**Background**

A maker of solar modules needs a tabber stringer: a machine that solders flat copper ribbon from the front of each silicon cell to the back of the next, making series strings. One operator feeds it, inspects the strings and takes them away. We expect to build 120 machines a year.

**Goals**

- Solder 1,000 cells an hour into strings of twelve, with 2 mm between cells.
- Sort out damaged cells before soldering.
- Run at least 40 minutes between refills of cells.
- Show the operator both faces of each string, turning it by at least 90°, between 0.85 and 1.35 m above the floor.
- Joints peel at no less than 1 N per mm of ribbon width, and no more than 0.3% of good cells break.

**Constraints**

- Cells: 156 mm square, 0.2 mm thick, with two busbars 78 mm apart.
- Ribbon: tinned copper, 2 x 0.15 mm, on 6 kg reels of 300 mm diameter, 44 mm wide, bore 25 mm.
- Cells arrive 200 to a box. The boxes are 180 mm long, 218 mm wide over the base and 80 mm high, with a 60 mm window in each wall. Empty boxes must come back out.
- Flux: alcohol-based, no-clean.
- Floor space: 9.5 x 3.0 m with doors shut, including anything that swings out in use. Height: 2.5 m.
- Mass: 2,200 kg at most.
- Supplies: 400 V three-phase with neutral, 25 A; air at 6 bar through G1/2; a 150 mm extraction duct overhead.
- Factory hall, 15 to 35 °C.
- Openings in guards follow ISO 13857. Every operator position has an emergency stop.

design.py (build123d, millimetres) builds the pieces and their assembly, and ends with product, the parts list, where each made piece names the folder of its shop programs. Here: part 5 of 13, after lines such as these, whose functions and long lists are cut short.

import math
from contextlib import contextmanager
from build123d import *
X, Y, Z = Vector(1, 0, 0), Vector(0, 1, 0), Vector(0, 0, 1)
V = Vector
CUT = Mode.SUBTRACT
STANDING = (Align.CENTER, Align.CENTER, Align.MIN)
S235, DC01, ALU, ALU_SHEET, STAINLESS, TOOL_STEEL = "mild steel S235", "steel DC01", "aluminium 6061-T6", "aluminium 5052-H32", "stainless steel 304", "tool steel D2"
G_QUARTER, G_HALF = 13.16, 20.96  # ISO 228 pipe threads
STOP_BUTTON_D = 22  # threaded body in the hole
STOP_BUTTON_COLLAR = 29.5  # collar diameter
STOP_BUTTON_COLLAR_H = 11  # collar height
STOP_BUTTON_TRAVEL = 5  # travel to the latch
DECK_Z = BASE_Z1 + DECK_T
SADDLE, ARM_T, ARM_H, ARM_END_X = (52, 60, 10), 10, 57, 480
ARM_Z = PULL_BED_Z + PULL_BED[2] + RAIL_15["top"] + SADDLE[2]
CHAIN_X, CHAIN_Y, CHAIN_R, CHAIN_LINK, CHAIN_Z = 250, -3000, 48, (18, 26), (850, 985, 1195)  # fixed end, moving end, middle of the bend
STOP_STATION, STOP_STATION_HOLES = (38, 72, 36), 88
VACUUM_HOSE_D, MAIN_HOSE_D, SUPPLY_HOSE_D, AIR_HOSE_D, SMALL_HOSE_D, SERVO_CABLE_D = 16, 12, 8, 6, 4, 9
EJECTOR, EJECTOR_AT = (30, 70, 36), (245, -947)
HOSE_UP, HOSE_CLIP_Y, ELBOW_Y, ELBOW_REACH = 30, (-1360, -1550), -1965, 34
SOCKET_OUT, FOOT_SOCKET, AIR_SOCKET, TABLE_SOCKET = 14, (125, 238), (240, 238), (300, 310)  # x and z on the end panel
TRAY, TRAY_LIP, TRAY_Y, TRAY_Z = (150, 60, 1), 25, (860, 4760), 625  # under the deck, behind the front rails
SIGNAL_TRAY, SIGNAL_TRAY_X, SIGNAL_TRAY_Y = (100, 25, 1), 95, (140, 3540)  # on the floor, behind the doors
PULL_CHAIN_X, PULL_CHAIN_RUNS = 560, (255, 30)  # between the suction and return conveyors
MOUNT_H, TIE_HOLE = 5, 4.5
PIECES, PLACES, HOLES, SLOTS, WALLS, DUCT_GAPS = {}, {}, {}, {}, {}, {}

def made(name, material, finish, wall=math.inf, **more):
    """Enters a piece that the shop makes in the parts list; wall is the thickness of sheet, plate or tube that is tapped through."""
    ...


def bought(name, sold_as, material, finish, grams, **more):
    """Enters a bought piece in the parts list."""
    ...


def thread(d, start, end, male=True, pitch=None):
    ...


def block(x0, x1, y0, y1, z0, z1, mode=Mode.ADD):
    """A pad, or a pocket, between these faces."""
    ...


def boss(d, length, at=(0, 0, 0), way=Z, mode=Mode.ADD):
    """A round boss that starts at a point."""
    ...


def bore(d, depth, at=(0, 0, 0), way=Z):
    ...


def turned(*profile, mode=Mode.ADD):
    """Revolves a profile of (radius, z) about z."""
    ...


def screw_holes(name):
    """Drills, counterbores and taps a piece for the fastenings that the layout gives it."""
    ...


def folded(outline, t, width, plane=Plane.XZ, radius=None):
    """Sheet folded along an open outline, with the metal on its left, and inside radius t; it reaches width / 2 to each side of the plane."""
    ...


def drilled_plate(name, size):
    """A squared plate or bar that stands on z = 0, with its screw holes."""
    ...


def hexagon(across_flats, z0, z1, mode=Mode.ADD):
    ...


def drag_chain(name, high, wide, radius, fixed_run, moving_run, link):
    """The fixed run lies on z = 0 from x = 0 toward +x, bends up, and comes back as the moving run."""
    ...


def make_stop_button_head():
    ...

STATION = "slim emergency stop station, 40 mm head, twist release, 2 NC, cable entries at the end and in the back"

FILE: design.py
@bought("Stop station", STATION, "pa6", "#e0c020 plastic", 95)
def make_stop_station():
    w, length, h = STOP_STATION
    with BuildPart() as station:
        with BuildSketch():
            RectangleRounded(w, length, 6)
        extrude(amount=h)
        Box(20, STOP_STATION_HOLES + 12, 4, align=STANDING)
        boss(STOP_BUTTON_COLLAR, h + STOP_BUTTON_COLLAR_H)
        bore(0.82 * STOP_BUTTON_D + 0.3, STOP_BUTTON_TRAVEL + 1, (0, 0, h + STOP_BUTTON_COLLAR_H), -Z)  # the head's stem slides here
        screw_holes("Stop station")
    return station.part


def make_stop_station_head():
    return make_stop_button_head()


# ---- What holds and ends the hoses and cables
@bought("Cup ejector", "vacuum ejector with silencer, 6 mm supply, 16 mm push-in vacuum port, 60 L/min", "aluminium", "#4f6ea6 paint", 130)
def make_cup_ejector():
    w, length, h = EJECTOR
    with BuildPart() as ejector:
        Box(w, length, 6, align=STANDING)
        Box(w, length - 26, h - 12, align=STANDING)
        boss(24, h)
        screw_holes("Cup ejector")
    return ejector.part


@bought("Hose clip", "clamp block for a 16 mm hose, one M4 screw", "PA6", "black plastic", 7)
def make_hose_clip():
    with BuildPart() as clip:
        block(-12, 18, -8, 8, 0, 5)
        block(-7, 7, -8, 8, 0, HOSE_UP)
        boss(VACUUM_HOSE_D + 4, 16, (0, -8, HOSE_UP), Y)
        bore(VACUUM_HOSE_D, 16, (0, -8, HOSE_UP), Y)
        screw_holes("Hose clip")
    return clip.part


@bought("Beam elbow", "push-in elbow for a 16 mm hose, G1/4 male", "PBT and brass", "black plastic", 38, threads=[thread(G_QUARTER, (0, 0, 0), (0, 0, -7))])
def make_beam_elbow():
    with BuildPart() as elbow:
        boss(G_QUARTER, 7, way=-Z)
        hexagon(19, 0, 5)
        boss(20, HOSE_UP, (0, 0, 5))
        boss(25, ELBOW_REACH + 12, (0, -12, HOSE_UP), Y)
        bore(7, HOSE_UP + 7, (0, 0, -7))
        bore(7, ELBOW_REACH + 6, (0, -6, HOSE_UP), Y)
    return elbow.part


def panel_socket(d, passage):
    with BuildPart() as socket:
        turned((passage / 2, -SOCKET_OUT), (d / 2, -SOCKET_OUT), (d / 2, -4), (14, -4), (14, 0), (11, 0), (11, 14), (passage / 2, 14))
    return socket.part


@bought("Foot switch socket", "panel socket M12, 4 poles, neck M22", "brass", "nickel", 35, threads=[thread(22, (0, 0, 0), (0, 0, 14))])
def make_foot_switch_socket():
    return panel_socket(15, 0)


@bought("Table socket", "hybrid panel socket M23, 630 V, with a screened insert and settable coding, neck M22", "brass", "nickel", 55, threads=[thread(22, (0, 0, 0), (0, 0, 14))])
def make_table_socket():
    return panel_socket(25, 0)


@bought("Air bulkhead", "push-in bulkhead union for 8 mm hose, neck M22", "brass", "nickel", 45, threads=[thread(22, (0, 0, 0), (0, 0, 14))])
def make_air_bulkhead():
    return panel_socket(15, 5)


@bought("Tie mount", "self-adhesive cable tie mount 14 x 14", "PA6", "white plastic", 0.5)
def make_tie_mount():
    with BuildPart() as mount:  # the line runs along x
        Box(14, 14, 1.5, align=STANDING)
        Box(10, 6, MOUNT_H, align=STANDING)
        block(-2.6, 2.6, -3, 3, 1.5, MOUNT_H - 1.5, CUT)
    return mount.part


@bought("Cable tray", "galvanised cable tray 150 x 60 with tie slots, coupled to 3900 long", "steel", "zinc steel", 6600)
def make_cable_tray():
    w, h, t = TRAY
    with BuildPart() as tray:  # drawn without its slots
        folded([(0, h), (0, 0), (w, 0), (w, TRAY_LIP)], t, TRAY_Y[1] - TRAY_Y[0])
        screw_holes("Cable tray")
    return tray.part


@bought("Signal tray", "galvanised cable tray 100 x 25 with tie slots, coupled to 3400 long", "steel", "zinc steel", 3400)
def make_signal_tray():
    w, h, t = SIGNAL_TRAY
    with BuildPart() as tray:  # drawn without its slots
        folded([(0, h), (0, 0), (w, 0), (w, h)], t, SIGNAL_TRAY_Y[1] - SIGNAL_TRAY_Y[0])
        screw_holes("Signal tray")
    return tray.part


@bought("Puller drag chain", "drag chain 13 x 18 inside, R 48, travel 450", "pa6 glass filled", "black plastic", 95)
def make_puller_drag_chain():
    return drag_chain("Puller drag chain", *CHAIN_LINK, CHAIN_R, *PULL_CHAIN_RUNS, 30)


@made("Puller chain carrier", STAINLESS, "stainless steel")
def make_puller_chain_carrier():
    return drilled_plate("Puller chain carrier", (2, 30, ARM_Z + ARM_H - DECK_Z - 2 * CHAIN_R))


# ======================================================================================================================
# LAYOUT: every copy in the order of assembly, with its fastenings and joints
# ======================================================================================================================
BODIES, BODY_OF, PLACE_OF = {"frame": []}, {}, {}
ORDER, JOINS, JOINTS, STOPS, DRIVES, COUPLES, LOOPS, CABLES, TOOLS, HARNESSES = ([] for _ in range(10))
BENCHES = [ORDER]


def enter(name, place, body):
    PLACES.setdefault(name, []).append(place if isinstance(place, Location) else Pos(V(place)))
    copy = f"{name}-{len(PLACES[name])}"
    BODIES.setdefault(body, []).append(copy)
    BODY_OF[copy], PLACE_OF[copy] = body, PLACES[name][-1]
    return copy


def step(names, way, travel):
    how = {"in_place": way} if isinstance(way, str) else {"path": way} if isinstance(way, list) else {"from": way, "travel": travel}
    BENCHES[-1].append({"put": list(names), **(how if BENCHES[-1] else {})})


def put(name, *places, body="frame", way=Z, travel=150):
    """One step of the assembly: copies of a piece come from this way to their places."""
    names = [enter(name, place, body) for place in places]
    step(names, way, travel)
    return names if len(names) > 1 else names[0]


def put_unit(place, *parts, way=Z, travel=150):
    """One step for the parts of a bought unit, each as (piece, body) or (piece, body, its place in the unit)."""
    place = place if isinstance(place, Location) else Pos(V(place))
    names = [enter(name, place * own[0] if own else place, body) for name, body, *own in parts]
    step(names, way, travel)
    return names


@contextmanager
def aside(group, way=Z, travel=300):
    """A sub-assembly that is built on the bench and then brought in whole."""
    BENCHES.append([])
    yield
    steps = BENCHES.pop()
    first = not BENCHES[-1]
    BENCHES[-1].append({"group": group, "steps": steps})
    step(["@" + group], way, travel)
    if first:
        BENCHES[-1][-1] = {"put": ["@" + group]}


@contextmanager
def ahead_of(copy, later=0):
    """Steps that are done just before the one which puts this copy, or so many steps later."""
    n = later + next(n for n, listed in enumerate(ORDER) if copy in listed.get("put", ()))
    BENCHES.append(ORDER[:n])
    yield
    ORDER[:n] = BENCHES.pop()


def just_after(copy):
    return ahead_of(copy, 1)


def spot(place, *point):
    return (place * Pos(V(*point))).position


def heading(place, way):
    return spot(place, way) - place.position


def pair(at, half):
    return [V(at) - half, V(at) + half]


def corners(at, half_u, half_v):
    return [p for q in pair(at, half_u) for p in pair(q, half_v)]


def row(at, pitch, count):
    return [V(at) + pitch * (k - (count - 1) / 2) for k in range(count)]


def drill(copy, d, depth, at, way, slot=None):
    """Gives the piece of this copy a hole, or a slot with this travel; returns its mouth and way in the piece's own coordinates."""
    name, back = copy.rpartition("-")[0], PLACE_OF[copy].inverse()
    mouth = tuple(round(v, 3) + 0.0 for v in spot(back, V(at))), tuple(round(v, 6) + 0.0 for v in heading(back, way))
    if slot is None:
        listed, entry = HOLES.setdefault(name, {}).setdefault((d, round(depth, 3)), []), mouth
    else:
        listed, entry = SLOTS.setdefault(name, []), (d, depth, *mouth, tuple(abs(round(v, 3)) for v in heading(back, slot)))
    if entry not in listed:
        listed.append(entry)
    return V(mouth[0]), V(mouth[1])
